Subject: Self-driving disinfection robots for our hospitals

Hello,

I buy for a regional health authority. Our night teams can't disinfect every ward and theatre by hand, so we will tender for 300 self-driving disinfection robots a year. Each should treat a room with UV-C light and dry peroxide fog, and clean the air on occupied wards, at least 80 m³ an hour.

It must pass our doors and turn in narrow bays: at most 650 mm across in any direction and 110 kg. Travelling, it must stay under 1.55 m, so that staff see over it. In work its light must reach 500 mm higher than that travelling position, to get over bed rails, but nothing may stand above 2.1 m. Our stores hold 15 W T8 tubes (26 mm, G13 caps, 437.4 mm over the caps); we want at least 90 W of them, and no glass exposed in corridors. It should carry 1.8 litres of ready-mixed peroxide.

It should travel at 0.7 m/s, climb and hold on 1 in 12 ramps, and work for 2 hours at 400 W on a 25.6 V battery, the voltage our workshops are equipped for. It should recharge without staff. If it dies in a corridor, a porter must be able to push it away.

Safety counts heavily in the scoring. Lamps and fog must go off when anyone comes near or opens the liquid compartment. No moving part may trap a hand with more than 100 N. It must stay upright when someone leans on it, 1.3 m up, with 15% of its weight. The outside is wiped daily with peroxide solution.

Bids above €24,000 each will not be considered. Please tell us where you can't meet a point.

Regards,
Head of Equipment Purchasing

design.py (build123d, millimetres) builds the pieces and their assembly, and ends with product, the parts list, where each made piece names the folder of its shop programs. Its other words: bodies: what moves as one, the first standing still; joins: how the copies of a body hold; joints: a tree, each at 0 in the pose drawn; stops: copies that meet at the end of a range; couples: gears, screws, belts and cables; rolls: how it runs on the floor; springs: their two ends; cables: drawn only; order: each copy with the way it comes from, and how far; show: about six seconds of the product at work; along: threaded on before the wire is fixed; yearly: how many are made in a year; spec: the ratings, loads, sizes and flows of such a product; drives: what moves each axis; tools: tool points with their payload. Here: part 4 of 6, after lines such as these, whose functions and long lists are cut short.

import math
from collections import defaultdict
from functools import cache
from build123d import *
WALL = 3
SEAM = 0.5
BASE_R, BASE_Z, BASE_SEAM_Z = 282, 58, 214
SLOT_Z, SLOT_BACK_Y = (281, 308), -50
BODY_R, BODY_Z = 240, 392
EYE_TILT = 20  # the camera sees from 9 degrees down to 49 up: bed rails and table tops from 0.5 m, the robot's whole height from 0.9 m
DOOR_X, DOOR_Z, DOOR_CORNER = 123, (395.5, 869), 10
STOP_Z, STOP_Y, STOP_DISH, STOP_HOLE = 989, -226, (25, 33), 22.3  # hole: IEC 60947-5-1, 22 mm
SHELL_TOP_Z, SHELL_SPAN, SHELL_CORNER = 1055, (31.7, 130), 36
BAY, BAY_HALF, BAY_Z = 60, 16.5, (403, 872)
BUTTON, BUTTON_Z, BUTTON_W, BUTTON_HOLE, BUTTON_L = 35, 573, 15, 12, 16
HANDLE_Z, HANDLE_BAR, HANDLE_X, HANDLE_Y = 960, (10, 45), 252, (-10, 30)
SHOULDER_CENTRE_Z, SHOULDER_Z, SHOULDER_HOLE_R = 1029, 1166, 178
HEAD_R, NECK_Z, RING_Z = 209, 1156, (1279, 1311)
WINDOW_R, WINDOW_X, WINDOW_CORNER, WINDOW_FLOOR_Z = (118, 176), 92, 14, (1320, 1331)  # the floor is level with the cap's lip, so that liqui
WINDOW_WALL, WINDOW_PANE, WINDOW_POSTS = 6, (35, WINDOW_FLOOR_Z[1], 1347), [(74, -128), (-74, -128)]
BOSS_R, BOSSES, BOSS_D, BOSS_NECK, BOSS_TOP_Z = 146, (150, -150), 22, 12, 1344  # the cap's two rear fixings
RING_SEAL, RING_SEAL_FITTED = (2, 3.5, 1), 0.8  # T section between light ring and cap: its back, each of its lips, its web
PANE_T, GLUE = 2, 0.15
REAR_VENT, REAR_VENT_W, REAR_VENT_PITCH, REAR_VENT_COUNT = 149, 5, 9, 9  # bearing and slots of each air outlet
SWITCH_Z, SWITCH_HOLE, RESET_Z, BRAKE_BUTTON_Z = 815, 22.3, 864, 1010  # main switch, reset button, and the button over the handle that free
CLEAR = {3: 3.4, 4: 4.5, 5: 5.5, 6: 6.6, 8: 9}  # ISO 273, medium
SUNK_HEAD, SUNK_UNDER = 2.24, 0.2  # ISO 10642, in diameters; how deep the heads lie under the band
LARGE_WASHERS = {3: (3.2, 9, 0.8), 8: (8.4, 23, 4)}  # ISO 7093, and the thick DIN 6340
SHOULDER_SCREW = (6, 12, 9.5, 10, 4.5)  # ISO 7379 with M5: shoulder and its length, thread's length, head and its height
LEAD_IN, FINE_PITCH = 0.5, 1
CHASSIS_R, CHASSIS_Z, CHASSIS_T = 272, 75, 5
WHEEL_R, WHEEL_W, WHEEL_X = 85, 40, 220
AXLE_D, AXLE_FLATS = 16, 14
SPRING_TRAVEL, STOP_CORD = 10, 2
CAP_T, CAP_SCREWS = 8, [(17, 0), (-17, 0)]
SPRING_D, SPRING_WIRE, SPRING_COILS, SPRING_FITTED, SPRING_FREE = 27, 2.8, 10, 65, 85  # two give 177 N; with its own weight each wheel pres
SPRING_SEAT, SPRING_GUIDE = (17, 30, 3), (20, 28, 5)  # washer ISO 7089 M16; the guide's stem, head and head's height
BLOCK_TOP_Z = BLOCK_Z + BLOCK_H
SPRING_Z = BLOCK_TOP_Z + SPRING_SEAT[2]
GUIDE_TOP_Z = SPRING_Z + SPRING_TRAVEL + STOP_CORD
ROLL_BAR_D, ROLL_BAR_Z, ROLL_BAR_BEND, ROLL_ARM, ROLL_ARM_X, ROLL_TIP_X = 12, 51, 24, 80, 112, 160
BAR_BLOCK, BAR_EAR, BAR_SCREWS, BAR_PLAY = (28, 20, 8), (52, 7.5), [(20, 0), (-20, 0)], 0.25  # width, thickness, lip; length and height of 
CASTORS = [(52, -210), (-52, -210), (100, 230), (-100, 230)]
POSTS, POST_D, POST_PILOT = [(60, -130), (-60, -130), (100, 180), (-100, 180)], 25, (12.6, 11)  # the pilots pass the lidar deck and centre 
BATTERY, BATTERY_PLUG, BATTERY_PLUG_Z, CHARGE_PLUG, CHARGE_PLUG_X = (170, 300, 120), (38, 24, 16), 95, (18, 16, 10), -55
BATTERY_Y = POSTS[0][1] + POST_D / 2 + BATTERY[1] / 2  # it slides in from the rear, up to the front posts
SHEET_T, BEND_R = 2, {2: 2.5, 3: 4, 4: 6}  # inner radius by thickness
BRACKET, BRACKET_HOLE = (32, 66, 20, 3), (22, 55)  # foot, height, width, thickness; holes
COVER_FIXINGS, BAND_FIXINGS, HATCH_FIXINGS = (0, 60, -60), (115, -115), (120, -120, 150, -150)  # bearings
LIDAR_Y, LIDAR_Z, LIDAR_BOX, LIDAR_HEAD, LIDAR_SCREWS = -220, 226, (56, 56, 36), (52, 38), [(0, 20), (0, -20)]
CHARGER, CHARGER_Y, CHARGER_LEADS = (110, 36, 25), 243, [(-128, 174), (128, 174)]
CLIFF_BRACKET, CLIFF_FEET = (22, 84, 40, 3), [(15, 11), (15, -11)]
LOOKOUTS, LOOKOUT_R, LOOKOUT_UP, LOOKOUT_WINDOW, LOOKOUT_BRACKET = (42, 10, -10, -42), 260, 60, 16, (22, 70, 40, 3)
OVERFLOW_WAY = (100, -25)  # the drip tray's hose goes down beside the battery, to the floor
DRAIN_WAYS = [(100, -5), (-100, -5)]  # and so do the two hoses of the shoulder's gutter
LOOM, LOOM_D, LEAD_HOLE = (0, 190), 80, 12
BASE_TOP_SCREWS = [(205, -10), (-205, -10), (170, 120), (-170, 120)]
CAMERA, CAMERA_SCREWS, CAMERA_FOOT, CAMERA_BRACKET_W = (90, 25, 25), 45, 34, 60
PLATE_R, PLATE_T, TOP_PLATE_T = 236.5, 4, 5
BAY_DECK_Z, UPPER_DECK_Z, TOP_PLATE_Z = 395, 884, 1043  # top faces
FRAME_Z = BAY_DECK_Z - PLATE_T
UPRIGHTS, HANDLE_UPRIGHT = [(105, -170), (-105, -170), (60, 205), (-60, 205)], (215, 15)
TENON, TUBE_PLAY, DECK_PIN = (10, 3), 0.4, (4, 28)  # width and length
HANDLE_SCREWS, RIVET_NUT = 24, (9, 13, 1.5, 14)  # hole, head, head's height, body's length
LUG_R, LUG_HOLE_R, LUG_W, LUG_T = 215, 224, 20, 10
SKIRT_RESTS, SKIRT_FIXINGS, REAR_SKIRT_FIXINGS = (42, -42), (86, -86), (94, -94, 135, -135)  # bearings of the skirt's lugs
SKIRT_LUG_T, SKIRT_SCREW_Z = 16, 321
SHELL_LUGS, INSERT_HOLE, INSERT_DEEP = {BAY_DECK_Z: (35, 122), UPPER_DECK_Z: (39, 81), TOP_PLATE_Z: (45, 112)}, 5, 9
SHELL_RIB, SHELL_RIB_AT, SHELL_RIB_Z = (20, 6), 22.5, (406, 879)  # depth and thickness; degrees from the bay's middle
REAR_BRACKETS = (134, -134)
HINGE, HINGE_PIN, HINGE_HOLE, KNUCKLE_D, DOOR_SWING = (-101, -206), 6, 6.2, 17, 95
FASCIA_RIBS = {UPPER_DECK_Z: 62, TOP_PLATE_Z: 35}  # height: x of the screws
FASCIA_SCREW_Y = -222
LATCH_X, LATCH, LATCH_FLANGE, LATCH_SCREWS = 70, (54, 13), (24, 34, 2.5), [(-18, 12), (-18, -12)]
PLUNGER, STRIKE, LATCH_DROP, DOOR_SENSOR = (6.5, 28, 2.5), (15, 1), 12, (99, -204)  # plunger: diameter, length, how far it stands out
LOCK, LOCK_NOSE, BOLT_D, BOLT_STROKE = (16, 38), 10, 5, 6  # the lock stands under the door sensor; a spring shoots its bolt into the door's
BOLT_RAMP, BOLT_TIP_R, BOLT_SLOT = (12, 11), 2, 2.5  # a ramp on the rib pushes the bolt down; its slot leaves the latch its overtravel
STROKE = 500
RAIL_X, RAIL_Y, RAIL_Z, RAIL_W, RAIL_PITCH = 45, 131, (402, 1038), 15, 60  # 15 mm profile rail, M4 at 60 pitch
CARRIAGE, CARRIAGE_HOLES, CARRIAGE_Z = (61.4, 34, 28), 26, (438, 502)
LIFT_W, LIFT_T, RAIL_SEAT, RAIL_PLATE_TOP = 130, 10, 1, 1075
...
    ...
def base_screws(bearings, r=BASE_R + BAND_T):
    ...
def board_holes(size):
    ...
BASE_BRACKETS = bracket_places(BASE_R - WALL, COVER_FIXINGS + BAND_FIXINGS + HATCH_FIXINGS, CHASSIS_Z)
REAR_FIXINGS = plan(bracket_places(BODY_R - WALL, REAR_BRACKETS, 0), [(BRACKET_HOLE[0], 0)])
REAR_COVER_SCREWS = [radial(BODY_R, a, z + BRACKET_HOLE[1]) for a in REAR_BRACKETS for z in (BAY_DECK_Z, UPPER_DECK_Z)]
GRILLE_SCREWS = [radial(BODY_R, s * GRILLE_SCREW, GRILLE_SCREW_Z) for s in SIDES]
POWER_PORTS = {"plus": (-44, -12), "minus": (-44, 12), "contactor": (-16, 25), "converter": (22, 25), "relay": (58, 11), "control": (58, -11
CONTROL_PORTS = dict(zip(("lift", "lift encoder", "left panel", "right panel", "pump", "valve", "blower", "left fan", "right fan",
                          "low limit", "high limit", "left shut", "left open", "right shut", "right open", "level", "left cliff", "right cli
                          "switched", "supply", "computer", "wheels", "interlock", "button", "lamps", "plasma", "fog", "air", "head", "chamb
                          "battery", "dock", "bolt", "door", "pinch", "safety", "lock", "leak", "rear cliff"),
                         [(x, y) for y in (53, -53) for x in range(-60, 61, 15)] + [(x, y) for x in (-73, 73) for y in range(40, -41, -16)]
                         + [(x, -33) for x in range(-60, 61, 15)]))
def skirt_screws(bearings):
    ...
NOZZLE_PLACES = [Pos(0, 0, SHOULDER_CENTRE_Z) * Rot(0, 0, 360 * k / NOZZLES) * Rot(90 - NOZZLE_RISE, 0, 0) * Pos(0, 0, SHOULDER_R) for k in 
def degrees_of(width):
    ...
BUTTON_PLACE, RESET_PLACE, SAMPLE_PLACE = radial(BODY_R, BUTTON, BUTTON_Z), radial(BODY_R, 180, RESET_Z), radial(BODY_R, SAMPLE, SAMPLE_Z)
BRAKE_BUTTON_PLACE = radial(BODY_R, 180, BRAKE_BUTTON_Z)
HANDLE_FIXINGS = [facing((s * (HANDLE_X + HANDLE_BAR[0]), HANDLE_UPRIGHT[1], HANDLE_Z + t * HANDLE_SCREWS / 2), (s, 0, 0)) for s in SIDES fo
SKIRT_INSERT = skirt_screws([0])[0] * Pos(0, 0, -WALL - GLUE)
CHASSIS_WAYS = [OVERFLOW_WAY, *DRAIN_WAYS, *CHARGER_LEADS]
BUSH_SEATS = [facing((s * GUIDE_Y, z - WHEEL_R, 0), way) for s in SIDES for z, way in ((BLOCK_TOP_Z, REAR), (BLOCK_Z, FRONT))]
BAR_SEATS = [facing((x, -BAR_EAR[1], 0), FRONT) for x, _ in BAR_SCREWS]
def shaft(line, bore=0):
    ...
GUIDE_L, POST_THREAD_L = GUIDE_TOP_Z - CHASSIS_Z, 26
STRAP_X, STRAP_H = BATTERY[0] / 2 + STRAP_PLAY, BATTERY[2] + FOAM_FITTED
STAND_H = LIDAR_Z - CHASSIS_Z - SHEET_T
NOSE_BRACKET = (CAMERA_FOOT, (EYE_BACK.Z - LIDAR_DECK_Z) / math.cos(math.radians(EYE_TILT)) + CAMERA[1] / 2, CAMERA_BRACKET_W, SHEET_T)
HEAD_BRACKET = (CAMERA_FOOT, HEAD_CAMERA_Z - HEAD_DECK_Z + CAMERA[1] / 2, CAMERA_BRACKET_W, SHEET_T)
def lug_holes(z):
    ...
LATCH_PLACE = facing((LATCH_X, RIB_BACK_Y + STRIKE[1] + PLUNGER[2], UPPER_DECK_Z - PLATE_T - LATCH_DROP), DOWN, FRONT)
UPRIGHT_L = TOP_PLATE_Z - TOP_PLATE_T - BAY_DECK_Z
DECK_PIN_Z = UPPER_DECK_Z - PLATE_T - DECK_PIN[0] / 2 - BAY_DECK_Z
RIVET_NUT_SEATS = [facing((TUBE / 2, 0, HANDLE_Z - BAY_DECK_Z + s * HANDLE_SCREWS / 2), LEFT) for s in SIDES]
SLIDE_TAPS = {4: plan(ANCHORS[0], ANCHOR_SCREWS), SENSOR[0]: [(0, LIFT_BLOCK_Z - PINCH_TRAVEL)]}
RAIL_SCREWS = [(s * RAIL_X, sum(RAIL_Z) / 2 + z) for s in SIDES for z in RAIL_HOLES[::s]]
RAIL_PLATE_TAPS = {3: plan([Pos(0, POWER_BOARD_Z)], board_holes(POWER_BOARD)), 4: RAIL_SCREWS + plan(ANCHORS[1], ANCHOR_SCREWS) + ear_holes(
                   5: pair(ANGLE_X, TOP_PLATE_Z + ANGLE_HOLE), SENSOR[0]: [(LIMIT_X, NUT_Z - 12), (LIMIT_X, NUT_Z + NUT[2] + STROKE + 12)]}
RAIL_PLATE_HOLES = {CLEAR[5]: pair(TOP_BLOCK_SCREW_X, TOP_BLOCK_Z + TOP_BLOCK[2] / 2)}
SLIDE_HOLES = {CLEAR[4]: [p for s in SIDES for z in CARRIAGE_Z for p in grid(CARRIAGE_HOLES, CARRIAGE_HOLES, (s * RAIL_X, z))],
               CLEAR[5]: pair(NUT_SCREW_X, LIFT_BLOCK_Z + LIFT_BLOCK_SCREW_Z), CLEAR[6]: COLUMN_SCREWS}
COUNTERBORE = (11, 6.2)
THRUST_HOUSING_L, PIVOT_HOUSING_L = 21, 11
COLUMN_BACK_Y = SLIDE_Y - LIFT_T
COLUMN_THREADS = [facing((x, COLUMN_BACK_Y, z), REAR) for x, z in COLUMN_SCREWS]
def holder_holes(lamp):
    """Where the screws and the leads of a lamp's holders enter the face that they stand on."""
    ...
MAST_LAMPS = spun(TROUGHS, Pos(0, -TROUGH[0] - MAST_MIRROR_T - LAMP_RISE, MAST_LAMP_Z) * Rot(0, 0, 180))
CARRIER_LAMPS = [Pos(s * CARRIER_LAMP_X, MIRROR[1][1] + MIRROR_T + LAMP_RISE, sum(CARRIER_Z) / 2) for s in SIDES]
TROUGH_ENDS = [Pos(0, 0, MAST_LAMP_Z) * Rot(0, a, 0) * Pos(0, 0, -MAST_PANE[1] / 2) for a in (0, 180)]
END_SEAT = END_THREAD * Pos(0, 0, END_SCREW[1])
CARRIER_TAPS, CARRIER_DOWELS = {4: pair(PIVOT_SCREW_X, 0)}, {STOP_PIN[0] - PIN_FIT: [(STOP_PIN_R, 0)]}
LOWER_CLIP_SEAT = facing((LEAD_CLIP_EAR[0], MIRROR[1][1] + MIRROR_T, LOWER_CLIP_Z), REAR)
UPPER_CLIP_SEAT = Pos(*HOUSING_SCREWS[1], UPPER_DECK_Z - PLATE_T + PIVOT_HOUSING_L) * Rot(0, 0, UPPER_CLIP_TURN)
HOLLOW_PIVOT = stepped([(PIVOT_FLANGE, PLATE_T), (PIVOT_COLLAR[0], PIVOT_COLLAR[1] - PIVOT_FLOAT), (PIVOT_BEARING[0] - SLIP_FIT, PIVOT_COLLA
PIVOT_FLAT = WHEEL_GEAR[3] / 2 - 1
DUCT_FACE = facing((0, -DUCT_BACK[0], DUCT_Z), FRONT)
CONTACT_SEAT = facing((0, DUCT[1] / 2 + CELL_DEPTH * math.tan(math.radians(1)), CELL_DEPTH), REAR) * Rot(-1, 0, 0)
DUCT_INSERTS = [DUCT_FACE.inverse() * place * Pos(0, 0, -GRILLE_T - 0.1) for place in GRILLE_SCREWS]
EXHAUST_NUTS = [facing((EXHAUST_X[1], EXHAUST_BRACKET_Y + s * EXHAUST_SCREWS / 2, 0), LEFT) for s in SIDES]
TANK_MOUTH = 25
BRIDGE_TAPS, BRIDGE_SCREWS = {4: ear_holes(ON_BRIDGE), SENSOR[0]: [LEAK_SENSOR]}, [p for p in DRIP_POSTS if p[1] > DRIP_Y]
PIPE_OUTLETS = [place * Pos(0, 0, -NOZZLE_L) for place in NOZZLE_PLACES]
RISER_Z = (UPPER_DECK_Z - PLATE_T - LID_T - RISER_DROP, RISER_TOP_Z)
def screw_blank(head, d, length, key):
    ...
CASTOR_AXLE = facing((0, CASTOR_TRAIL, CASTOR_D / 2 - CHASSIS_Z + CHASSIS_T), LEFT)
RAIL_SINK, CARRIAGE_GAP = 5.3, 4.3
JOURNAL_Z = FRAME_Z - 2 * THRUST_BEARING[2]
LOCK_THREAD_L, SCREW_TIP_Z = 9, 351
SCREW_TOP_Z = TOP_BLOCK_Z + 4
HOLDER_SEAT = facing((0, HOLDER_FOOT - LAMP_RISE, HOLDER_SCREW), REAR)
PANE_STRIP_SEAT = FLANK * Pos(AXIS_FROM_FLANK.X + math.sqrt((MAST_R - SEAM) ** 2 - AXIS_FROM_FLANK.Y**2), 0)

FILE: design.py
def make_fan_seal():
    """Drawn free, round the fan's frame."""
    with BuildPart() as foam:
        with BuildSketch():
            RectangleRounded(FAN + 2 * FAN_SEAL[0], FAN + 2 * FAN_SEAL[0], 4 + FAN_SEAL[0])
            RectangleRounded(FAN, FAN, 4, mode=CUT)
        extrude(amount=FAN_SEAL[1])
    return foam.part


def make_vent_seal():
    """Drawn free, round the slots inside the rear cover."""
    (width, height), (rim, thickness) = EXHAUST_OUT[2], VENT_SEAL
    with BuildPart() as foam:
        for grown, mode in ((rim, Mode.ADD), (0, CUT)):
            half = degrees_of(width / 2 + 1 + grown)
            add(curved(BODY_R - WALL, thickness, (-half, half), (-height / 2 - grown, height / 2 + grown)), mode=mode)
    return foam.part


BARB_H = 22


def make_tank_cap():
    with BuildPart() as cap:
        add(shaft([(TANK_MOUTH / 2 - 1, -12), (TANK_MOUTH / 2 + 0.2, -10), (TANK_MOUTH / 2 + 0.2, 0), (TANK_NECK[0] / 2, 0), (TANK_NECK[0] / 2, 12, 2)]))
        Cylinder(3, TANK[2] + 15, align=HIGH)  # dip tube
        with Locations(*pair(10, 0)):
            Cylinder(3, BARB_H, align=LOW)
    return cap.part


def make_fitting(d, length, bore=0, neck=CHAMBER_FLOOR):
    """A round unit on an M10 x 1 neck."""
    return shaft([(5, -neck), (5, 0), (d / 2, 0), (d / 2, length, 2)], bore)


VALVE, BARB = (22, 36, 3), (14, BARB_H, 4)


def make_atomiser():
    with BuildPart() as atomiser:
        add(make_fitting(ATOMISER_BOSS[0], ATOMISER[1]))
        with Locations((0, 0, ATOMISER_BOSS[1])):
            Cylinder(ATOMISER[0] / 2, ATOMISER[1], align=LOW)
        drill([(*p, ATOMISER_BOSS[1] + ATOMISER[1]) for p in ring(ATOMISER[0] / 4, 3)], 20, 2)  # discs
    return atomiser.part


def make_chamber_sensor():
    with BuildPart() as sensor:
        with Locations((0, 0, CHAMBER_SENSOR[1])):
            Cylinder(CHAMBER_SENSOR[0] / 2, 2 * CHAMBER_SENSOR[1], align=HIGH)
        with Locations((0, 0, -CHAMBER_D / 2)):
            Cylinder(CHAMBER_D / 2 + 1, 8, rotation=(90, 0, 0))  # strap
            Cylinder(CHAMBER_D / 2, CHAMBER_D, rotation=(90, 0, 0), mode=CUT)
    return sensor.part


def top_hat_seal(pipe, hole, depth, flange):
    """Drawn free: the hole and the pipe squeeze its wall by about a fifth."""
    r = hole / 2 + 0.2
    return shaft([(r - LEAD_IN, -depth), (r, 2 - depth), (r, 0), (r + flange, 0), (r + flange, flange)], pipe - 0.4)


def make_hose_clip():
    """Drawn tight, sunk into the hose."""
    width, band = HOSE_CLIP
    bore = SLEEVE[0] - 0.6
    with BuildPart() as clip:
        add(sleeve(bore, bore + 2 * band, width))
        with Locations(((bore + width + band) / 2, 0, width / 2)):
            Cylinder(width / 2, 2 * width, rotation=(90, 0, 0))  # worm
    return clip.part


def make_switch_body():
    return shaft([(11, -13), (11, 0), (14.75, 0), (14.75, 11, 1.2)])


def make_stop_head():
    with BuildPart() as head:
        add(shaft([(9, 11), (9, 20), (20, 20, 1.5), (20, 39, 7)]))
        with BuildSketch(Plane.XY.offset(39)):  # arrows that show the way to release it
            for a in TROUGHS:
                SlotArc(Edge.make_circle(11, start_angle=a, end_angle=a + 85), 1.6)
        extrude(amount=-0.7, mode=CUT)
    return head.part


def make_switch_knob():
    with BuildPart() as knob:
        with BuildSketch(Plane.XY.offset(11)):
            SlotOverall(26, 9)
        extrude(amount=14)
    return knob.part


CONTACTS_DEEP, ISOLATOR = 47, (52, 64, 60)


def make_switch_contacts():
    with BuildPart() as contacts:
        with Locations((0, 0, -13)):
            Box(29.5, 29.5, 6, align=HIGH)
            with GridLocations(10, 0, 2, 1):
                Box(9.7, 38, CONTACTS_DEEP - 13, align=HIGH)
    return contacts.part


def make_isolator():
    with BuildPart() as block:
        with Locations((0, 0, -13)):
            Box(*ISOLATOR, align=HIGH)
        chamfer(block.edges().filter_by(Axis.Z), 3)
    return block.part


def make_square_button():
    with BuildPart() as button:
        Cylinder(BUTTON_HOLE / 2 - 0.1, BUTTON_L, align=HIGH)
        for width, height in ((BUTTON_W, 1), (BUTTON_W - 3, 2)):
            with BuildSketch():
                RectangleRounded(width, width, 2)
            extrude(amount=height)
    return button.part


def make_light_seal():
    return curved(BODY_R - WALL, LIGHT_SEAL[0], (-LIGHT_SEAL[1] / 2, LIGHT_SEAL[1] / 2), (LIGHT_SEAL_Z, BAY_Z[1]))


def make_light_strip():
    return sleeve(2 * (HEAD_DECK_R - LIGHT_STRIP[0]), 2 * HEAD_DECK_R, LIGHT_STRIP[1])


def make_set_screw(d, length):
    return screw_blank([(d / 2, 0)], d, length, d / 2)


def make_strike_plate():
    with BuildPart() as plate:
        Cylinder(STRIKE[0] / 2, STRIKE[1], align=LOW)
    return plate.part


PLUNGER_TIP = facing((PLUNGER[2], 0, LATCH[1] / 2), LEFT)


def make_door_latch():
    length, height = LATCH
    with BuildPart() as latch:
        Box(length, height, height, align=(Align.MAX, Align.CENTER, Align.MIN))
        fillet(latch.edges().filter_by(Axis.X).group_by(Axis.Z)[-1], height / 2 - LEAD_IN)
        with BuildSketch():
            with Locations((LATCH_SCREWS[0][0], 0)):
                RectangleRounded(*LATCH_FLANGE[:2], 4)
            with Locations(*LATCH_SCREWS):  # slots, to set the door flush
                SlotOverall(7, 4, mode=CUT)
        extrude(amount=LATCH_FLANGE[2])
        drill([PLUNGER_TIP], PLUNGER[0] + 0.2, length)
    return latch.part


def make_latch_plunger():
    with BuildPart() as plunger:
        with Locations(PLUNGER_TIP):
            Cylinder(PLUNGER[0] / 2, PLUNGER[1], align=HIGH)
        chamfer(plunger.edges().sort_by(Axis.X)[-1], 0.4)
        add(PLUNGER_TIP * FLIP * sleeve(PLUNGER[0] - 2.4, PLUNGER[0] - 1.8, 0.5), mode=CUT)  # groove round the magnet
    return plunger.part


ARMATURE, ARMATURE_Z = (8, 20), -6


def make_door_lock():
    r, bore, room, floor = LOCK[0] / 2, BOLT_D / 2 + 0.1, ARMATURE[0] / 2 + 0.1, ARMATURE_Z - ARMATURE[1] - BOLT_STROKE
    return turned([(0, -LOCK[1]), (r, -LOCK[1]), (r, 0), (LOCK_NOSE / 2, 0), (LOCK_NOSE / 2, PLATE_T), (bore, PLATE_T),
                   (bore, ARMATURE_Z), (room, ARMATURE_Z), (room, floor), (0, floor)])


def make_lock_bolt():
    r = ARMATURE[0] / 2
    return shaft([(r, ARMATURE_Z - ARMATURE[1]), (r, ARMATURE_Z), (BOLT_D / 2, ARMATURE_Z), (BOLT_D / 2, PLATE_T + BOLT_STROKE + SEAM, BOLT_TIP_R)])


# ---- Assembly plan: where each copy stands, the body that it moves with, its joins, and its turn in the order
PLACES, BODIES, JOINS, ORDER = defaultdict(list), defaultdict(list, frame=[]), [], []
# Lugs and ribs are screwed to the frame first, and their cover is bonded on with its seams shimmed; the order bonds them aside


def way_of(place, local=UP):
    return [round(v, 5) + 0 for v in (place * Pos(*local)).position - place.position]


def point_of(place, *local):
    return [round(v, 3) for v in (place * Pos(*local) if local else place).position]


def copy(piece, place, body="frame"):
    PLACES[piece].append(place)
    BODIES[body].append(f"{piece}-{len(PLACES[piece])}")
    return BODIES[body][-1]


def step(copies, way=UP, travel=40, **words):
    ORDER.append({"put": copies, **(words or {"from": list(way), "travel": travel})})
    return copies


def put(piece, place=Location(), way=UP, travel=40, body="frame", **joins):
    """One copy in a step of its own; joins: kind=copy, or kind=[copies]."""
    name, = step([copy(piece, place, body)], way, travel)
    JOINS.extend([name, other, kind] for kind, others in joins.items() for other in ([others] if isinstance(others, str) else others))
    return name


def fasten(piece, places, body="frame", travel=None):
    """Screws or standoffs, each against its own z; those that point one way go in together."""
    ways = defaultdict(list)
    for place in places:
        ways[tuple(way_of(place))].append(copy(piece, place, body))
    return [name for way, names in ways.items() for name in step(names, way, travel or int(piece.rpartition("x")[2]) + 2)]


def close_group(name, start, way=UP, travel=40, **words):
    """The steps from start on are built aside, and go in as one."""
    ORDER[start:] = [{"group": name, "steps": ORDER[start:]}]
    step([f"@{name}"], way, travel, **words)


def on(points, z, place=Location()):
    return [place * Pos(*p, z) for p in points]


def under(points, z, place=Location()):
    return [spot * FLIP for spot in on(points, z, place)]


def mount(units, floor, body="frame"):
    for name, place in units:
        put(name, floor * place, way_of(floor), 20, body)
    fasten("Cap screw M4x8", on(ear_holes(units), EAR_T, floor), body)


def bearing(name, place, turning, way):
    return step([copy(f"{name} inner ring", place, turning), copy(f"{name} outer ring", place)], way, 45)


HANDS = ("left", "right")


def build_running_gear():
    put("Chassis", Pos(0, 0, CHASSIS_Z))
    for k, place in enumerate(on(CASTORS, CHASSIS_Z - CHASSIS_T), 1):
        step([copy("Castor stem", place), copy("Castor hood", place, f"castor {k}"), copy("Castor wheels", place * CASTOR_AXLE, f"castor wheels {k}")], DOWN)
    step([copy("Castor nut", place) for place in on(CASTORS, CHASSIS_Z)])
    for hand, axle, guides in zip(HANDS, AXLES, (GUIDES[:2], GUIDES[2:])):
        body = f"{hand} suspension"
        step([copy("Stop pad", place) for place in on(guides, CHASSIS_Z)])
        start = len(ORDER)
        block = put("Axle block", axle, body=body)
        for seat in BUSH_SEATS:
            put("Guide bush", axle * seat * FLIP, way_of(axle * seat), body=body, press=block)
        close_group(f"{hand} slide", start, UP, 120)
        step([copy("Guide post", place) for place in on(guides, CHASSIS_Z)], travel=GUIDE_L)
        fasten("Cap screw M8x20", under(guides, CHASSIS_Z - CHASSIS_T))
        step([copy("Spring seat", place, body) for place in on(guides, BLOCK_TOP_Z)])
        step([copy("Stop ring", place) for place in on(guides, GUIDE_TOP_Z - STOP_CORD / 2)])
        step([copy("Wheel spring", place) for place in on(guides, SPRING_Z)])
        step([copy("Spring guide", place) for place in under(guides, GUIDE_TOP_Z)], travel=SPRING_FREE)
        fasten("Cap screw M8x70", on(guides, SPRING_Z + SPRING_FITTED + SPRING_GUIDE[2]))
        step([copy("Hub motor stator", axle, body), copy("Hub motor rotor", axle, f"{hand} wheel"), copy("Tyre", axle, f"{hand} wheel")], DOWN, 120)
        cap = axle * facing((0, -AXLE_FLATS / 2, 0), REAR)
        put("Axle cap", cap, DOWN, body=body)
        fasten("Cap screw M6x20", under(CAP_SCREWS, -CAP_T, cap), body)
    JOINS.extend([f"{stop}-{k}", f"Guide post-{k}", "press"] for stop in ("Stop pad", "Stop ring") for k in range(1, len(GUIDES) + 1))
    for place in BAR_PIVOTS:
        fit_bar_block(place, "frame")
    step([copy("Anti-roll bar", Pos(0, 0, ROLL_BAR_Z))], path=[[0, -BAR_BLOCK[0], 0], [0, 0, -WHEEL_R]])
    for hand, place in zip(HANDS, BAR_TIPS):
        fit_bar_block(place, f"{hand} suspension")


def fit_bar_block(place, body):
    step([copy("Bar block", place, body)], path=[way_of(place, (-BAR_EAR[0], 0, 0)), [0, 0, -WHEEL_R]])
    fasten("Cap screw M5x12", [place * seat for seat in BAR_SEATS], body)


def fit_sensor(name, seat, bracket, size, feet, stand, body="frame"):
    start = len(ORDER)
    put(bracket, stand, body=body)
    mount([(name, Location())], stand * seat, body)
    close_group(f"{name.lower()} {len(PLACES[name])}", start, way_of(stand))
    fasten("Cap screw M4x8", on(feet, size[3], stand), body)


def fit_camera(bracket, place, size, lean, body="frame"):
    start = len(ORDER)
    put(bracket, place, body=body)
    camera = place * on_wall(0, size[1] - CAMERA[1] / 2, lean)
    put("Depth camera", camera, way_of(camera), body=body)
    fasten("Cap screw M3x5", under(pair(CAMERA_SCREWS / 2, 0), -SHEET_T, camera), body)
    close_group(f"camera on {bracket.lower()}", start)
    fasten("Cap screw M4x8", on(CAMERA_HOLES, SHEET_T, place), body)


def fit_board(piece, size, place, *moves):
    fasten("Standoff M3x10", on(board_holes(size), 0, place))
    step([copy(piece, place * Pos(0, 0, BOARD_LIFT))], path=[way_of(place, (0, 0, 20)), *moves])
    fasten("Cap screw M3x6", on(board_holes(size), BOARD_LIFT + BOARD_T, place))


def build_base():
    charger = Pos(0, CHARGER_Y, CHASSIS_Z - CHASSIS_T)
    put("Charging block", charger, DOWN)
    fasten("Cap screw M4x30", under(CHARGER_SCREWS, -CHARGER[2], charger))
    for place in on(CHASSIS_WAYS, CHASSIS_Z):
        put("Lead bushing", place, press="Chassis-1")
    for k, place in enumerate(STRAPS, 1):
        start = len(ORDER)
        put("Battery pad", place * Pos(0, 0, STRAP_H), DOWN, glue=put("Battery strap", place))
        close_group(f"strap {k}", start)
    fasten("Cap screw M4x8", on(plan(STRAPS, STRAP_HOLES), CHASSIS_Z + SHEET_T))
    mount(ON_CHASSIS, Pos(0, 0, CHASSIS_Z))
    step([copy("Cover bracket", place) for place in BASE_BRACKETS])
    fasten("Cap screw M4x8", on(plan(BASE_BRACKETS, [(BRACKET_HOLE[0], 0)]), CHASSIS_Z + BRACKET[3]))
    for stand in LOOKOUT_STANDS:
        fit_sensor("Obstacle sensor", on_wall(0, LOOKOUT_UP) * Rot(0, 0, 180), "Obstacle bracket", LOOKOUT_BRACKET, CLIFF_FEET, stand)
    start = len(ORDER)
    put("Lidar stand", LIDAR_STAND)
    put("Lidar", LIDAR_STAND * Pos(0, 0, LIDAR_Z - CHASSIS_Z))
    fasten("Cap screw M3x6", under(LIDAR_SCREWS, STAND_H, LIDAR_STAND))
    close_group("lidar", start)
    fasten("Cap screw M4x8", on(STAND_HOLES, SHEET_T, LIDAR_STAND))
    step([copy("Base post", place) for place in on(POSTS, CHASSIS_Z)])
    fasten("Cap screw M8x20", under(POSTS, CHASSIS_Z - CHASSIS_T))
    put("Battery", Pos(0, BATTERY_Y, CHASSIS_Z), REAR, BASE_R + BATTERY[1] / 2)  # it stays unplugged until the end
    put("Angle bracket", BATTERY_STOP, REAR, 110)
    fasten("Cap screw M5x8", on(ANGLE_FEET, ANGLE[3], BATTERY_STOP))
    for stand in CLIFF_STANDS:
        fit_sensor("Cliff sensor", CLIFF_EYE * Pos(0, 0, -CLIFF_BRACKET[3]) * FLIP, "Cliff bracket", CLIFF_BRACKET, CLIFF_FEET, stand)
    cover = put("Base cover", travel=260)
    fasten("Sunk screw M3x8", base_screws(COVER_FIXINGS, BASE_R - SUNK_UNDER))
    put("Dark band", travel=200)
    fasten("Button screw M3x8", base_screws(BAND_FIXINGS))
    put("Bumper", way=FRONT, glue=cover)
    start = len(ORDER)
    deck = put("Lidar deck", Pos(0, 0, LIDAR_DECK_Z))
    for place in on([OVERFLOW_WAY, *DRAIN_WAYS], LIDAR_DECK_Z):
        put("Lead bushing", place, press=deck)
    put("Base top", way=DOWN)
    fasten("Button screw M4x8", under(BASE_TOP_SCREWS, SLOT_Z[1] - WALL))
    close_group("base lid", start, UP, 110)
    step([copy("Frame foot", place) for place in on(POSTS, LIDAR_DECK_Z)])
    fit_camera("Nose bracket", NOSE_CAMERA, NOSE_BRACKET, EYE_TILT)
    for a, turn, seat in zip(SKIRT_LUGS, spun(SKIRT_LUGS), skirt_screws(SKIRT_LUGS)):
        block = put("Skirt lug", turn)
        if a not in SKIRT_RESTS:
            put("Insert", turn * SKIRT_INSERT, way_of(seat), press=block)
    fasten("Cap screw M4x20", on(SKIRT_SCREWS, LIDAR_DECK_Z + SKIRT_LUG_T))


def close_base():
    start = len(ORDER)
    bezel = put("Nose bezel", way=FRONT, glue=put("Skirt"))
    put("Nose pane", EYE_SEAT, way_of(EYE_SEAT), glue=bezel)
    close_group("skirt", start, FRONT, BASE_R)
    put("Rear skirt", way=REAR, travel=BASE_R)
    fasten("Button screw M4x10", skirt_screws(SKIRT_FIXINGS + REAR_SKIRT_FIXINGS))
    start = len(ORDER)
    hatch = put("Base hatch")
    put("Hatch band", way=REAR, glue=hatch)
    put("Bumper", Rot(0, 0, 180), REAR, glue=hatch)
    close_group("hatch", start, REAR)
    fasten("Button screw M3x8", base_screws(HATCH_FIXINGS))


def build_frame():
    deck = put("Bay deck", Pos(0, 0, BAY_DECK_Z))
    tubes = [put("Upright", place, weld=deck) for place in on(UPRIGHTS, BAY_DECK_Z)]  # TIG, as all of the frame
    posts = [Pos(*p, BAY_DECK_Z) * Rot(0, 0, a) for p, a in zip(pair(*HANDLE_UPRIGHT), (0, 180))]
    tubes += [put("Handle upright", place, weld=deck) for place in posts]
    for tube, (x, y) in zip(tubes, UPRIGHTS + pair(*HANDLE_UPRIGHT)):
        put("Deck pin", facing((x - DECK_PIN[1] / 2, y, BAY_DECK_Z + DECK_PIN_Z), LEFT), LEFT, press=tube)
    upper = put("Upper deck", Pos(0, 0, UPPER_DECK_Z), travel=170, weld=tubes)
    top = put("Top plate", Pos(0, 0, TOP_PLATE_Z), weld=tubes)
    for tube, place in zip(tubes[-2:], posts):
        for seat in RIVET_NUT_SEATS:
            put("Rivet nut", place * seat, way_of(place * seat), crimp=tube)
    for plate, z in ((deck, BAY_DECK_Z), (upper, UPPER_DECK_Z)):
        put("Loom grommet", Pos(*LOOM, z), press=plate)
        for place in on(GROMMETS, z):
            put("Grommet", place, press=plate)
    for plate, ways, z in ((deck, DRAIN_WAYS, BAY_DECK_Z), (upper, DRAINS, UPPER_DECK_Z), (top, DRAINS, TOP_PLATE_Z)):
        for place in on(ways, z):
            put("Lead bushing", place, press=plate)
    fasten("Buffer", on(LOW_BUFFERS, BAY_DECK_Z), travel=12)
    put("Lower door pin", Pos(*HINGE, FRAME_Z), DOWN, press=deck)
    step([copy("Door lock", Pos(*DOOR_SENSOR, FRAME_Z)), copy("Lock bolt", Pos(*DOOR_SENSOR, FRAME_Z), "door bolt")], DOWN)


RAIL_BACK = facing((0, RAIL_BACK_Y, 0), REAR, RIGHT)

def build_lift():
    start = len(ORDER)
    plate, slide = facing((0, RAIL_Y - RAIL_SEAT, 0), FRONT), facing((0, COLUMN_BACK_Y, 0), FRONT)
    put("Rail plate", plate)
    for x, y in pair(RAIL_X, RAIL_Y):
        step([copy("Rail", facing((x, y, sum(RAIL_Z) / 2), FRONT)), *(copy("Carriage", facing((x, y, z), FRONT), "mast") for z in CARRIAGE_Z)], FRONT)
    for covered in (False, True):  # the carriages are pushed up to free the lowest holes
        fasten("Cap screw M4x16", on([p for p in RAIL_SCREWS if (p[1] < CARRIAGE_Z[1] + CARRIAGE[0]) == covered], RAIL_W - RAIL_SINK - RAIL_SEAT, plate))
    ORDER[-1]["aside"] = {name: [0, 0, STROKE / 2] for name in BODIES["mast"]}
    nut = facing((0, SLIDE_Y + NUT_PLAY, NUT_Z), FRONT)
    screw, _ = step([copy("Lead screw", Pos(0, SCREW_Y), "lead screw"), copy("Lead nut", nut, "lead nut")], FRONT)
    step([copy("Float spring", place, "lead nut") for place in on(pair(FLOAT_SPRING_X, SCREW_Y), LIFT_BLOCK_Z)], FRONT)
    put("Lift block", Pos(0, SCREW_Y, LIFT_BLOCK_Z), travel=RAIL_PLATE_TOP - LIFT_BLOCK_Z, body="mast")
    put("Carriage plate", slide, FRONT, body="mast")
    fasten("Cap screw M4x14", on(SLIDE_HOLES[CLEAR[4]], 0, slide), "mast")
    fasten("Cap screw M5x20", on(SLIDE_HOLES[CLEAR[5]], 0, slide), "mast")
    put("Pinch switch", *on(SLIDE_TAPS[SENSOR[0]], SEAM - LIFT_T, slide), FRONT, body="mast")
    put("Sensor nut", *on(SLIDE_TAPS[SENSOR[0]], 0, slide), FRONT, body="mast")
    fasten("Shoulder screw", on(pair(NUT_SCREW_X, 0), SHOULDER_SCREW[1], nut), "lead nut", 25)
    inner, block = len(ORDER), put("Top block", Pos(0, SCREW_Y, TOP_BLOCK_Z + TOP_BLOCK[2]))
    JOINS.append([bearing("Top bearing", Pos(0, SCREW_Y, SCREW_TOP_Z), "lead screw", UP)[1], block, "glue"])
    close_group("top block", inner, UP, 55)
    fasten("Cap screw M5x20", under(RAIL_PLATE_HOLES[CLEAR[5]], -LIFT_T, plate))
    fasten("Buffer", under(pair(TOP_BUFFER_X, SCREW_Y), TOP_BLOCK_Z), travel=12)
    close_group("lift", start, UP, 700)
    step([copy("Limit switch", place) for place in under(RAIL_PLATE_TAPS[SENSOR[0]], 0, plate)], REAR)
    step([copy("Sensor nut", place) for place in under(RAIL_PLATE_TAPS[SENSOR[0]], -LIFT_T, plate)], REAR)
    for moving, fixed in zip(*ANCHORS):
        for place, body in ((slide * moving, "mast"), (plate * fixed * Pos(0, 0, -LIFT_T) * FLIP, "frame")):
            put("Chain anchor", place, way_of(place), body=body)
            fasten("Cap screw M4x10", on(ANCHOR_SCREWS, ANCHOR[2], place), body, 30)
    fasten("Cap screw M5x12", under(RAIL_FEET, FRAME_Z))
    put("Angle bracket", RAIL_STAY)
    fasten("Cap screw M5x12", under(RAIL_PLATE_TAPS[5], -LIFT_T - ANGLE[3], plate))
    fasten("Cap screw M5x8", on(ANGLE_FEET, ANGLE[3], RAIL_STAY))
    foot = Pos(0, SCREW_Y, FRAME_Z)
    rings = [bearing("Thrust bearing", foot * Pos(0, 0, -k * THRUST_BEARING[2]), "lead screw", DOWN) for k in (1, 2)]
    JOINS.extend([inner, screw, "press"] for inner, _ in rings)
    put("Lock nut", Pos(0, SCREW_Y, JOURNAL_Z) * FLIP, DOWN, body="lead screw")
    put("Thrust housing", THRUST_SEAT, DOWN, 45, press=[outer for _, outer in rings])
    fasten("Cap screw M4x25", under(HOUSING_SCREWS, -THRUST_HOUSING_L, THRUST_SEAT))
    coupling = put("Coupling", Pos(0, SCREW_Y, SCREW_TIP_Z - COUPLING[1] / 2 - 1), DOWN, body="lead screw", clamp=screw)
    fasten("Standoff M4x60", under(grid(*LIFT_MOUNT), 0, foot), travel=10)
    start, motor = len(ORDER), foot * Pos(0, 0, -LIFT_DROP - PLATE_T)
    put("Lift motor plate", motor)
    _, spindle = step([copy("Lift motor", motor), copy("Lift motor shaft", motor, "lead screw")], DOWN)
    JOINS.append([coupling, spindle, "clamp"])
    fasten("Cap screw M4x10", on(ring(LIFT_MOTOR_PCD / 2, 4, 45), PLATE_T, motor))
    close_group("lift drive", start, DOWN)
    fasten("Cap screw M4x8", under(grid(*LIFT_MOUNT), 0, motor))


def fit_lamp(lamp, body):
    seats = [lamp * Rot(0, a, 0) * Pos(0, 0, -HOLDER_SPAN / 2) for a in (0, 180)]
    holders = step([copy("Lamp holder", place, body) for place in seats], way_of(lamp, REAR))
    fasten("Button screw M3x8", [place * HOLDER_SEAT for place in seats], body)
    put("UV lamp", lamp, way_of(lamp, REAR), body=body, clamp=holders)


def fit_lead_clip(seat, packing, height, screw, body="frame"):
    put(packing, seat, way_of(seat), body=body)
    put("Lead clip", seat * Pos(0, 0, height), way_of(seat * Rot(0, 20, 0)), body=body)  # aslant, past the middle guard rod
    fasten(screw, [seat * Pos(0, 0, height + LEAD_CLIP_EAR[2])], body)


def build_lamp_panel(hand, bearing_of_bay, drum):
    body, turn, start = f"{hand} panel", Rot(0, 0, bearing_of_bay), len(ORDER)
    ends = [drum * Pos(0, 0, CARRIER_Z[0] - PLATE_T) * Rot(0, 180, 0), drum * Pos(0, 0, CARRIER_Z[1] + PLATE_T)]  # z away from the lamps
    mirror_sheet = put("Side reflector", drum, body=body)
    for lamp in CARRIER_LAMPS:
        for place in holder_holes(drum * lamp)[0]:
            put("Clinch nut", place * Pos(0, 0, -MIRROR_T) * FLIP, way_of(place, DOWN), body=body, press=mirror_sheet)
    put("Clip nut", drum * LOWER_CLIP_SEAT * Pos(0, 0, -MIRROR_T) * FLIP, way_of(drum, FRONT), body=body, press=mirror_sheet)
    plates = [put("Carrier plate", drum * Pos(0, 0, z), way_of(end), body=body, weld=mirror_sheet) for z, end in zip((CARRIER_Z[0], CARRIER_Z[1] + PLATE_T), ends)]  # TIG
    tube = drum * Pos(0, MIRROR[1][1] + MIRROR_T + LEAD_TUBE[0] / 2, CARRIER_Z[1] - LEAD_TUBE_GAP)
    put("Lead tube", tube, way_of(drum, REAR), body=body, weld=mirror_sheet)  # three TIG tacks a side; a copper mandrel through both plates places it and keeps its bore smooth
    for place in on(GUARDS, CARRIER_Z[0] - PLATE_T, drum):
        put("Guard rod", place, way_of(drum, REAR), body=body, weld=plates)
    put("Stop pin", drum * Pos(STOP_PIN_R, 0, CARRIER_Z[0] - STOP_PIN[1]), DOWN, body=body, press=plates[0])
    put("Lead bushing", drum * facing((0, MIRROR[1][1] + MIRROR_T, MIRROR_LEAD_Z), REAR), way_of(drum, REAR), 12, body=body, press=mirror_sheet)
    fit_lead_clip(drum * LOWER_CLIP_SEAT, "Clip washer", CLIP_WASHER[2], "Button screw M4x8", body)
    put("Magnet", ends[1] * Pos(STOP_PIN_R, 0), body=body, glue=plates[1])
    pivots = []
    for piece, end in zip(("Drive pivot", "Hollow pivot"), ends):
        pivots.append(put(piece, end, way_of(end), body=body))
        fasten("Button screw M4x8", on(CARRIER_TAPS[4], PLATE_T, end), body)
    put("Pivot liner", ends[1] * Pos(0, 0, HOLLOW_PIVOT[-1][1]), body=body, press=pivots[1])
    for lamp in CARRIER_LAMPS:
        fit_lamp(drum * lamp, body)
    lugs = []
    for a in PANEL_LUGS:
        for z, end in zip(CARRIER_Z, (Location(), Rot(0, 180, 0))):
            place = turn * Rot(0, 0, a) * Pos(0, 0, z) * end
            inner = len(ORDER)
            lugs.append(put("Shell lug", place, body=body))
            put("Insert", place * Pos(0, -LUG_HOLE_R) * FLIP, way_of(place, DOWN), body=body, press=lugs[-1])
            close_group(f"{hand} lug {len(lugs)}", inner, way_of(turn, FRONT))
            fasten("Button screw M4x10", under([(0, -LUG_HOLE_R)], -PLATE_T, place), body)
    put("Lamp panel", turn, way_of(turn, FRONT), body=body, glue=lugs)
    close_group(f"{hand} lamp carrier", start, way_of(turn, FRONT), 110)
    for name, end in zip(pivots, ends):
        seat, start = end * Pos(0, 0, PIVOT_COLLAR[1]), len(ORDER)  # each bearing is pressed home by its outer ring on the bench, then slides on to its journal
        shell = put("Pivot housing", seat * Pos(0, 0, -SEAT_MOUTH) * Rot(0, 180, 0))
        inner, outer = bearing("Pivot bearing", seat, body, way_of(end, DOWN))
        JOINS.append([outer, shell, "press"])
        close_group(f"bearing of {name.lower()}", start, way_of(end), 45)
        if name == pivots[0]:
            JOINS.append([inner, name, "glue"])  # retaining compound
        fasten("Cap screw M4x12", on(HOUSING_SCREWS if name == pivots[0] else HOUSING_SCREWS[::2], PIVOT_HOUSING_L - SEAT_MOUTH, seat))
    fit_lead_clip(drum * UPPER_CLIP_SEAT, "Clip spacer", CLIP_SPACER[2], "Cap screw M4x20")  # shut on the untwisted leads with the panel half open
    for place in on(DECK_PINS, FRAME_Z, drum):
        put("Stop pin", place, DOWN, press="Bay deck-1")
    wheel = drum * Pos(0, 0, GEAR_Z) * Rot(0, 0, 180)
    put("Panel gear", wheel, DOWN, body=body)
    fasten("Set screw M4x8", [wheel * facing((PIVOT_FLAT + 8, 0, WHEEL_GEAR[1] / 2), LEFT)], body)
    fasten("Standoff M4x30", under(WORM_POSTS, FRAME_Z, drum), travel=10)
    start, rotor, mesh = len(ORDER), f"{hand} pinion", Rot(0, 0, 180)
    floor = drum * Pos(0, 0, WORM.position.Z)
    put("Panel motor plate", floor)
    step([copy("Panel motor", drum * WORM), copy("Panel motor shaft", drum * WORM * mesh, rotor)], DOWN)
    fasten("Button screw M3x8", on(WORM_SCREWS, PLATE_T, drum * WORM))
    pinion = drum * WORM * mesh * Pos(0, 0, GEAR_Z - WORM.position.Z)
    put("Pinion", pinion, body=rotor)
    fasten("Set screw M3x4", [pinion * facing((WORM_SHAFT[0] / 2 - 0.5 + 4, 0, PINION[1] / 2), LEFT)], rotor)
    close_group(f"{hand} panel drive", start, DOWN)
    fasten("Cap screw M4x8", under(WORM_POSTS, 0, floor))


def build_electronics():
    for piece, place, units in zip(("Computer tray", "Ballast tray"), TRAYS, ON_TRAYS):
        start = len(ORDER)
        put(piece, place)
        mount(units, place)
        if piece == "Computer tray":
            fit_board("Control board", CONTROL_BOARD, place * Pos(CONTROL_BOARD_X, 0), [30, 0, 0])
        close_group(piece.lower(), start, REAR, 240)
    fasten("Cap screw M4x8", under(TRAY_FIXINGS, FRAME_Z))
    fasten("Cap screw M4x10", on(TRAY_FIXINGS, UPPER_DECK_Z))
    fit_board("Power board", POWER_BOARD, RAIL_BACK * Pos(0, POWER_BOARD_Z), [320, 0, 0])
    mount(ON_RAIL_PLATE, RAIL_BACK)


def build_air_unit(hand, turn):
    start = len(ORDER)
    face = turn * DUCT_FACE
    duct, depth = put("Air duct", face), DUCT_BACK[1]
    for place in DUCT_INSERTS:
        put("Insert", face * place, way_of(face * place), press=duct)
    put("Duct stand", turn * DUCT_SEAT, way_of(turn, REAR))
    put("Cell contact", face * CONTACT_SEAT, way_of(face * CONTACT_SEAT), glue=duct)
    fan = put("Air fan", face * Pos(0, 0, -SHEET_T) * FLIP, way_of(turn, REAR))
    put("Fan seal", turn * radial(EXHAUST_IN[0] + FAN_SEAL_FITTED, 0, DUCT_Z) * FLIP, way_of(turn, REAR), glue=fan)
    fasten("Tapping screw 3.5x50", under(grid(FAN_HOLES, FAN_HOLES), -SHEET_T - FAN_T, face))
    for piece, size in FILTERS.items():
        last = put(piece, face * Pos(0, 0, depth), way_of(turn, FRONT), 80)
        depth += size[2]
    JOINS.append([last, duct, "press"])
    close_group(f"{hand} air unit", start, path=[[0, 0, 25], way_of(turn, (0, -120, 0))])
    fasten("Cap screw M4x8", on(DUCT_FEET, SHEET_T, turn * DUCT_SEAT))


def build_exhausts():
    """Each slides in from the rear, a little nearer the axis for the last of its way, and is pushed out on to its fan."""
    for hand, side, seat in zip(HANDS, SIDES, EXHAUST_SEATS):
        put("Exhaust bracket", seat)
        fasten("Cap screw M4x8", on(EXHAUST_FEET, EXHAUST_BRACKET[3], seat))
        start, place = len(ORDER), Pos(0, 0, DUCT_Z) * Rot(0, 90 - 90 * side, 0)
        duct, nuts = put("Exhaust", place), [place * nut for nut in EXHAUST_NUTS]
        for nut in nuts:
            put("Rivet nut", nut, way_of(nut), crimp=duct)
        x, y = polar(-11, side * BAY)
        close_group(f"{hand} exhaust", start, path=[[x, y, 0], [0, 70, 0], [-x - side * GLUE, 0, 0], [0, 270, 0]])
        fasten("Cap screw M6x12", [nut * Pos(0, 0, RIVET_NUT[2] + EXHAUST_BRACKET[3]) for nut in nuts])


LID = Pos(0, CHAMBER_Y, UPPER_DECK_Z - PLATE_T)
CHAMBER = LID * Pos(0, 0, -LID_T) * FLIP
LIQUID_Z = CHAMBER.position.Z - CHAMBER_H + CHAMBER_FLOOR + ATOMISER_BOSS[1] + ATOMISER[1] + LIQUID
TANK_PLACE = Pos(0, TANK_Y, DRIP_Z + WALL)
TANK_TOP = TANK_PLACE * Pos(0, 0, TANK[2] + TANK_NECK[1])


def build_fog_generator():
    start = len(ORDER)
    gauge = Pos(0, CHAMBER_Y) * radial(CHAMBER_D / 2, 125, LIQUID_Z)
    put("Chamber sensor", gauge, DOWN, CHAMBER_H, clamp=put("Fog chamber", CHAMBER))
    put("Atomiser", CHAMBER * Pos(0, 0, CHAMBER_H - CHAMBER_FLOOR) * FLIP, travel=CHAMBER_H)
    for piece, place in zip(("Drain valve", "Hose barb"), on(pair(CHAMBER_PORT_X, 0), CHAMBER_H, CHAMBER)):
        put(piece, place, DOWN)
    put("Chamber gasket", LID * Pos(0, 0, -LID_T - GASKET_SEAT[1]))
    lid = put("Chamber lid", LID)
    put("Riser seal", LID * Pos(RISER_X, 0), press=lid)
    close_group("fog generator", start, path=[[0, 0, -20], [0, -140, 0]])
    fasten("Cap screw M4x20", on(CHAMBER_SCREWS, CHAMBER_FLANGE[1], CHAMBER), travel=UPRIGHT_L)


def build_fog_pipe():
    saddles = step([copy("Pipe saddle", place) for place in SADDLES])
    fasten("Cap screw M4x12", on(SADDLE_SCREWS, TOP_PLATE_Z + SADDLE_FOOT))
    start = len(ORDER)
    pipe = put("Ring pipe", snap=saddles)
    hose = put("Riser hose", Pos(RISER_X, CHAMBER_Y, SLEEVE_Z), DOWN, press=pipe)
    inner, foot = len(ORDER), Pos(RISER_X, CHAMBER_Y, RISER_Z[0])
    put("Splash plate", foot, DOWN, weld=put("Riser", foot, press=[hose, "Riser seal-1"]))  # TIG
    close_group("riser", inner, DOWN)
    for z in (SLEEVE_Z + SLEEVE[1] - 2 - HOSE_CLIP[0], SLEEVE_Z + 2):
        put("Hose clip", Pos(RISER_X, CHAMBER_Y, z) * Rot(0, 0, -90), DOWN, 240, clamp=hose)
    for place in PIPE_OUTLETS:
        put("Nozzle seal", place, way_of(place), press=pipe)
    close_group("fog pipe", start, UP, 240)


def build_drip_tray():
    fasten("Standoff M4x40", on(DRIP_POSTS, BAY_DECK_Z), travel=10)
    start, way_out = len(ORDER), [[0, 0, 55], [0, -BODY_R, 0]]
    put("Drip tray", Pos(0, DRIP_Y, DRIP_Z))
    put("Hose barb", Pos(*OVERFLOW, DRIP_Z - 0.1) * FLIP, DOWN)  # it seats on its ring; its neck is the overflow's standpipe
    put("Standpipe nut", Pos(*OVERFLOW, DRIP_Z + WALL))
    close_group("drip tray", start, path=way_out)
    rim = BAY_DECK_Z + SHORT_POST + WALL
    fasten("Button screw M4x8", on([p for p in DRIP_POSTS if p not in BRIDGE_SCREWS], rim))
    start, bridge = len(ORDER), Pos(0, 0, rim + BRIDGE[1])
    put("Pump bridge", bridge)
    mount(ON_BRIDGE, bridge)
    put("Leak sensor", Pos(*LEAK_SENSOR, DRIP_Z + WALL + 2))
    put("Sensor nut", Pos(*LEAK_SENSOR, rim) * FLIP, DOWN)
    close_group("pump", start, path=way_out)
    fasten("Cap screw M4x12", on(BRIDGE_SCREWS, 0, bridge))


def build_body():
    start = len(ORDER)
    build_frame()
    build_lift()
    for hand, a, drum in zip(HANDS, (BAY, -BAY), DRUMS):
        build_lamp_panel(hand, a, drum)
        for place in on(pair(STOP_PIN_R, 0), CARRIER_Z[1] + PLATE_T + MAGNET[1] + SENSOR_GAP, drum):
            put("Hall switch", place, travel=120)
        step([copy("Sensor nut", place) for place in on(pair(STOP_PIN_R, 0), UPPER_DECK_Z, drum)])
        build_air_unit(hand, Rot(0, 0, a))
    build_electronics()
    for side, (name, place) in zip(SIDES, ON_UPPER_DECK):
        put(name, Pos(0, 0, UPPER_DECK_Z) * place, (side, 0, 0), 100)
    build_fog_generator()
    inner = len(ORDER)
    put("Blower gasket", LID * Pos(AIR_INLET[0], 0, AIR_SEAL[2]) * FLIP, DOWN, glue=put("Blower", Pos(0, 0, UPPER_DECK_Z) * OVER_CHAMBER[0][1]))
    close_group("blower", inner, path=[[0, 0, 10], [0, -130, 0]])
    fasten("Cap screw M4x8", on(ear_holes(ON_UPPER_DECK + OVER_CHAMBER), UPPER_DECK_Z + EAR_T), travel=200)
    close_group("body", start, UP, 200)
    for place in on(POSTS, BAY_DECK_Z):
        put("Frame washer", place)
    fasten("Cap screw M8x100", on(POSTS, BAY_DECK_Z + LARGE_WASHERS[8][2]), travel=800)
    build_exhausts()
    build_fog_pipe()
    build_drip_tray()
    for z in (BAY_DECK_Z, UPPER_DECK_Z):
        step([copy("Cover bracket", place) for place in bracket_places(BODY_R - WALL, REAR_BRACKETS, z)], REAR)
        fasten("Cap screw M4x8", on(REAR_FIXINGS, z + BRACKET[3]))
    fasten("Standoff M3x12", on(LATCH_SCREWS, -LATCH_DROP, LATCH_PLACE))
    step([copy("Door latch", LATCH_PLACE), copy("Latch plunger", LATCH_PLACE)], DOWN)
    fasten("Button screw M3x6", on(LATCH_SCREWS, LATCH_FLANGE[2], LATCH_PLACE))
    start = len(ORDER)
    put("Column", body="mast")
    for turn, lamp in zip(spun(TROUGHS), MAST_LAMPS):
        put("Mast reflector", turn, way_of(turn, FRONT), body="mast")
        fit_lamp(lamp, "mast")
        for a in (0, 180):
            put("Pane strip", turn * Pos(0, 0, MAST_LAMP_Z) * Rot(0, a, 0) * PANE_STRIP_SEAT, way_of(turn, FRONT), body="mast", glue="Column-1")
        put("Mast pane", turn * TROUGH_ENDS[0], way_of(turn, FRONT), body="mast")
        step([copy("Trough end", turn * end, "mast") for end in TROUGH_ENDS], way_of(turn, FRONT), 50)
        fasten("Cap screw M4x30", [turn * end * END_SEAT for end in TROUGH_ENDS], "mast", 50)
    close_group("mast", start, UP, 580)
    fasten("Cap screw M6x12", [place * Pos(0, 0, LIFT_T - COUNTERBORE[1]) for place in COLUMN_THREADS], "mast")


STOP_PLACE, SWITCH_PLACE = facing((0, STOP_Y, STOP_Z), FRONT), radial(BODY_R, 180, SWITCH_Z)


def fit_switch(name, place, panel):
    step([copy(f"{name} body", place), copy(f"{name} head", place)], way_of(place))
    put(f"{name} nut", place * Pos(0, 0, -panel) * FLIP, way_of(place, DOWN))
    put(f"{name} contacts", place, way_of(place, DOWN))


def build_front():
    start = len(ORDER)
    put("Tank cap", TANK_TOP, travel=250, press=put("Tank", TANK_PLACE, rests="Drip tray-1"))
    close_group("tank", start, path=[[0, 0, 35], [0, -150, 0]])
    put("Door washer", Pos(*HINGE, BAY_DECK_Z), travel=12)
    start = len(ORDER)
    door = put("Door", body="door")
    ribs = [put(piece, way=REAR, body="door", glue=door) for piece in ("Door foot rib", "Door head rib")]
    put("Strike plate", LATCH_PLACE * PLUNGER_TIP, REAR, body="door", glue=ribs[1])
    put("Magnet", Pos(*DOOR_SENSOR, DOOR_Z[1] - MAGNET[1]), body="door", glue=ribs[1])
    close_group("door", start, path=[[0, 0, LUG_T - 1], [0, -60, 0]])
    step([copy("Door knuckle", Pos(*HINGE, DOOR_Z[1]), "door")], path=[[0, 0, SEAM], [0, -40, 0]])  # it keeps the door down on its lower pin
    put("Upper door pin", Pos(*HINGE, UPPER_DECK_Z) * FLIP, press="Upper deck-1")
    put("Hall switch", Pos(*DOOR_SENSOR, DOOR_Z[1] + SENSOR_GAP))
    put("Sensor nut", Pos(*DOOR_SENSOR, UPPER_DECK_Z))
    start = len(ORDER)
    fascia = put("Fascia")
    for piece in ("Fascia foot rib", "Fascia head rib"):
        put(piece, way=REAR, glue=fascia)
    fit_switch("Stop button", STOP_PLACE, WALL)
    close_group("fascia", start, FRONT, 80)
    fasten("Cap screw M4x14", [place for z, x in FASCIA_RIBS.items() for place in on(pair(x, FASCIA_SCREW_Y), z + LUG_T)], travel=200)

def build_covers():
    shells = []
    for hand, side in zip(HANDS, SIDES):
        start = len(ORDER)
        shells.append(put(f"{hand.capitalize()} shell"))
        for z, bearings in SHELL_LUGS.items():
            for place in spun([side * a for a in bearings], Pos(0, 0, z)):
                put("Shell lug", place, way_of(place, REAR), glue=shells[-1])
        for turn in spun([side * BAY + s * SHELL_RIB_AT for s in SIDES]):
            put("Shell rib", turn * facing((0, WALL + GLUE + SHELL_RIB[0] / 2 - BODY_R, sum(SHELL_RIB_Z) / 2), LEFT), way_of(turn, REAR), glue=shells[-1])
        for place in spun([side * BAY + s * LIGHT_SEAL_AT for s in SIDES]):
            put("Light seal", place, way_of(place, REAR), glue=shells[-1])
        close_group(f"{hand} shell", start, (*polar(1, side * BAY), 0), 60)
    for z in SHELL_LUGS:
        fasten("Cap screw M4x14", on(lug_holes(z), z + LUG_T), travel=SHELL_TOP_Z + LUG_T - z)
    put("Door button", BUTTON_PLACE, way_of(BUTTON_PLACE), glue=shells[0])
    put("Lead bushing", SAMPLE_PLACE, way_of(SAMPLE_PLACE), press=shells[1])
    build_front()
    for turn in spun((BAY, -BAY)):
        put("Grille", turn, way_of(turn, FRONT))
        fasten("Button screw M4x8", [turn * place for place in GRILLE_SCREWS])
    start = len(ORDER)
    cover = put("Rear cover")
    put("Reset button", RESET_PLACE, REAR, glue=cover)
    put("Brake button", BRAKE_BUTTON_PLACE, REAR, glue=cover)
    for place in spun((REAR_VENT, -REAR_VENT), Pos(0, 0, DUCT_Z)):
        put("Vent seal", place, way_of(place, REAR), glue=cover)
    fit_switch("Main switch", SWITCH_PLACE, WALL + SEAM)
    close_group("rear cover", start, REAR, 100)
    fasten("Cover washer", REAR_COVER_SCREWS, travel=10)  # 0.45 N m put 14 MPa on the cover
    fasten("Button screw M3x8", [place * Pos(0, 0, LARGE_WASHERS[3][2]) for place in REAR_COVER_SCREWS])
    for side in SIDES:
        put("Handle foot", facing((side * HANDLE_X, HANDLE_UPRIGHT[1], HANDLE_Z), (side, 0, 0)), (side, 0, 0))
    put("Handle", way=REAR, travel=260)
    fasten("Sunk screw M6x50", HANDLE_FIXINGS)
    fasten("Standoff M5x120", on(DECK_POSTS + SHOULDER_POSTS, TOP_PLATE_Z), travel=10)
    start = len(ORDER)
    put("Collar", way=DOWN, glue=put("Shoulder"))
    close_group("shoulder", start, UP, 120)
    fasten("Button screw M5x10", on(SHOULDER_POSTS, SHOULDER_Z))
    for k, place in enumerate(NOZZLE_PLACES, 1):
        put("Nozzle", place, way_of(place), 65, press=f"Nozzle seal-{k}")
    start = len(ORDER)
    deck = put("Shoulder deck")
    put("Wiper", Pos(0, 0, SHOULDER_Z), DOWN)
    put("Wiper ring", Pos(0, 0, SHOULDER_Z - WALL), DOWN, glue=deck)
    fasten("Drain fitting", under(DRAINS, SHOULDER_Z - WALL - WIPER_RING[1]), travel=10)
    close_group("shoulder deck", start, UP, 50)
    fasten("Sealing screw M5x10", on(DECK_POSTS, SHOULDER_Z))


def build_head():
    put("Grommet", Pos(0, 0, NECK_Z), body="mast", press=put("Head plate", Pos(0, 0, NECK_Z), body="mast"))
    funnel = put("Funnel", body="mast")
    fasten("Cap screw M5x20", on(COLUMN_PORTS, NECK_Z + WALL), "mast")
    fasten("Standoff M5x120", on(HEAD_POSTS, NECK_Z), "mast", 10)
    start, deck = len(ORDER), put("Head deck", Pos(0, 0, HEAD_DECK_Z), body="mast")
    for stand in RADAR_STANDS:
        seat = on_wall(0, RADAR_DOWN, -RADAR_TILT) * Pos(0, 0, -RADAR_BRACKET[3]) * FLIP
        fit_sensor("Presence radar", seat, "Radar bracket", RADAR_BRACKET, RADAR_FEET, stand, "mast")
    close_group("head deck", start, UP, 70)
    fasten("Button screw M5x10", on(HEAD_POSTS, HEAD_DECK_Z), "mast")
    put("Grommet", Pos(0, 0, HEAD_DECK_Z), body="mast", press=deck)
    put("Light strip", Pos(0, 0, HEAD_DECK_Z), body="mast", glue=deck)
    fit_camera("Head bracket", HEAD_CAMERA, HEAD_BRACKET, 0, "mast")
    mount(ON_HEAD_DECK, Pos(0, 0, HEAD_DECK_Z), "mast")
    fasten("Standoff M4x40", on(WINDOW_POSTS + BOSS_POSTS, HEAD_DECK_Z), "mast", 10)
    put("Ring seal", Pos(0, 0, RING_Z[1] - RING_SEAL_FITTED), body="mast", glue=put("Light ring", body="mast", glue=funnel))
    start = len(ORDER)
    bezel = put("Head bezel", body="mast")
    put("Head pane", body="mast", glue=bezel)
    cap = put("Head cap", body="mast", glue=bezel)
    for turn in spun(BOSSES):
        put("Cap boss", turn, DOWN, body="mast", glue=cap)
    close_group("head cap", start, UP, 50)
    fasten("Sealing screw M4x16", on(WINDOW_POSTS, WINDOW_FLOOR_Z[1]), "mast")
    fasten("Button screw M4x30", on(BOSS_POSTS, BOSS_TOP_Z), "mast")


build_running_gear()
build_base()
build_body()
build_covers()
build_head()
close_base()


# ---- Cables and hoses
# The leads are bundled and tied to uprights, posts and trays, which relieves their plugs; they are drawn singly, without the ties
def port(name, *local, way=UP, stub=0):
    """Where a cable leaves a copy: its body, the point, and the end of a straight stub."""
    piece, _, k = name.rpartition("-")
    place = PLACES[piece][int(k) - 1] * Pos(*local)
    return next(body for body, copies in BODIES.items() if name in copies), place.position, place.position + Vector(way_of(place, way)) * stub


def socket(name, k=0, stub=0, row=0):
    return port(name, k * SOCKET_PITCH, row * SOCKET_ROW, BOXES[name.rpartition("-")[0]][2] + SOCKET[1], stub=stub)


def power(name, aside=0):
    x, y = POWER_PORTS[name]
    return port("Power board-1", x, y + aside, BOARD_T + TERMINAL_H)


def control(name, aside=0):
    x, y = CONTROL_PORTS[name]
    return port("Control board-1", x, y + aside, BOARD_T)


def holder(k, side=0, stub=14):
    return port(f"Lamp holder-{k}", side, -LAMP_RISE, HOLDER_LEAD_Z, way=FRONT, stub=stub)


def radar(k, side):
    _, width, height = BOXES["Presence radar"]
    return port(f"Presence radar-{k}", side * SOCKET_PITCH, -width / 2 - SOCKET[1], height / 2, way=FRONT, stub=14)
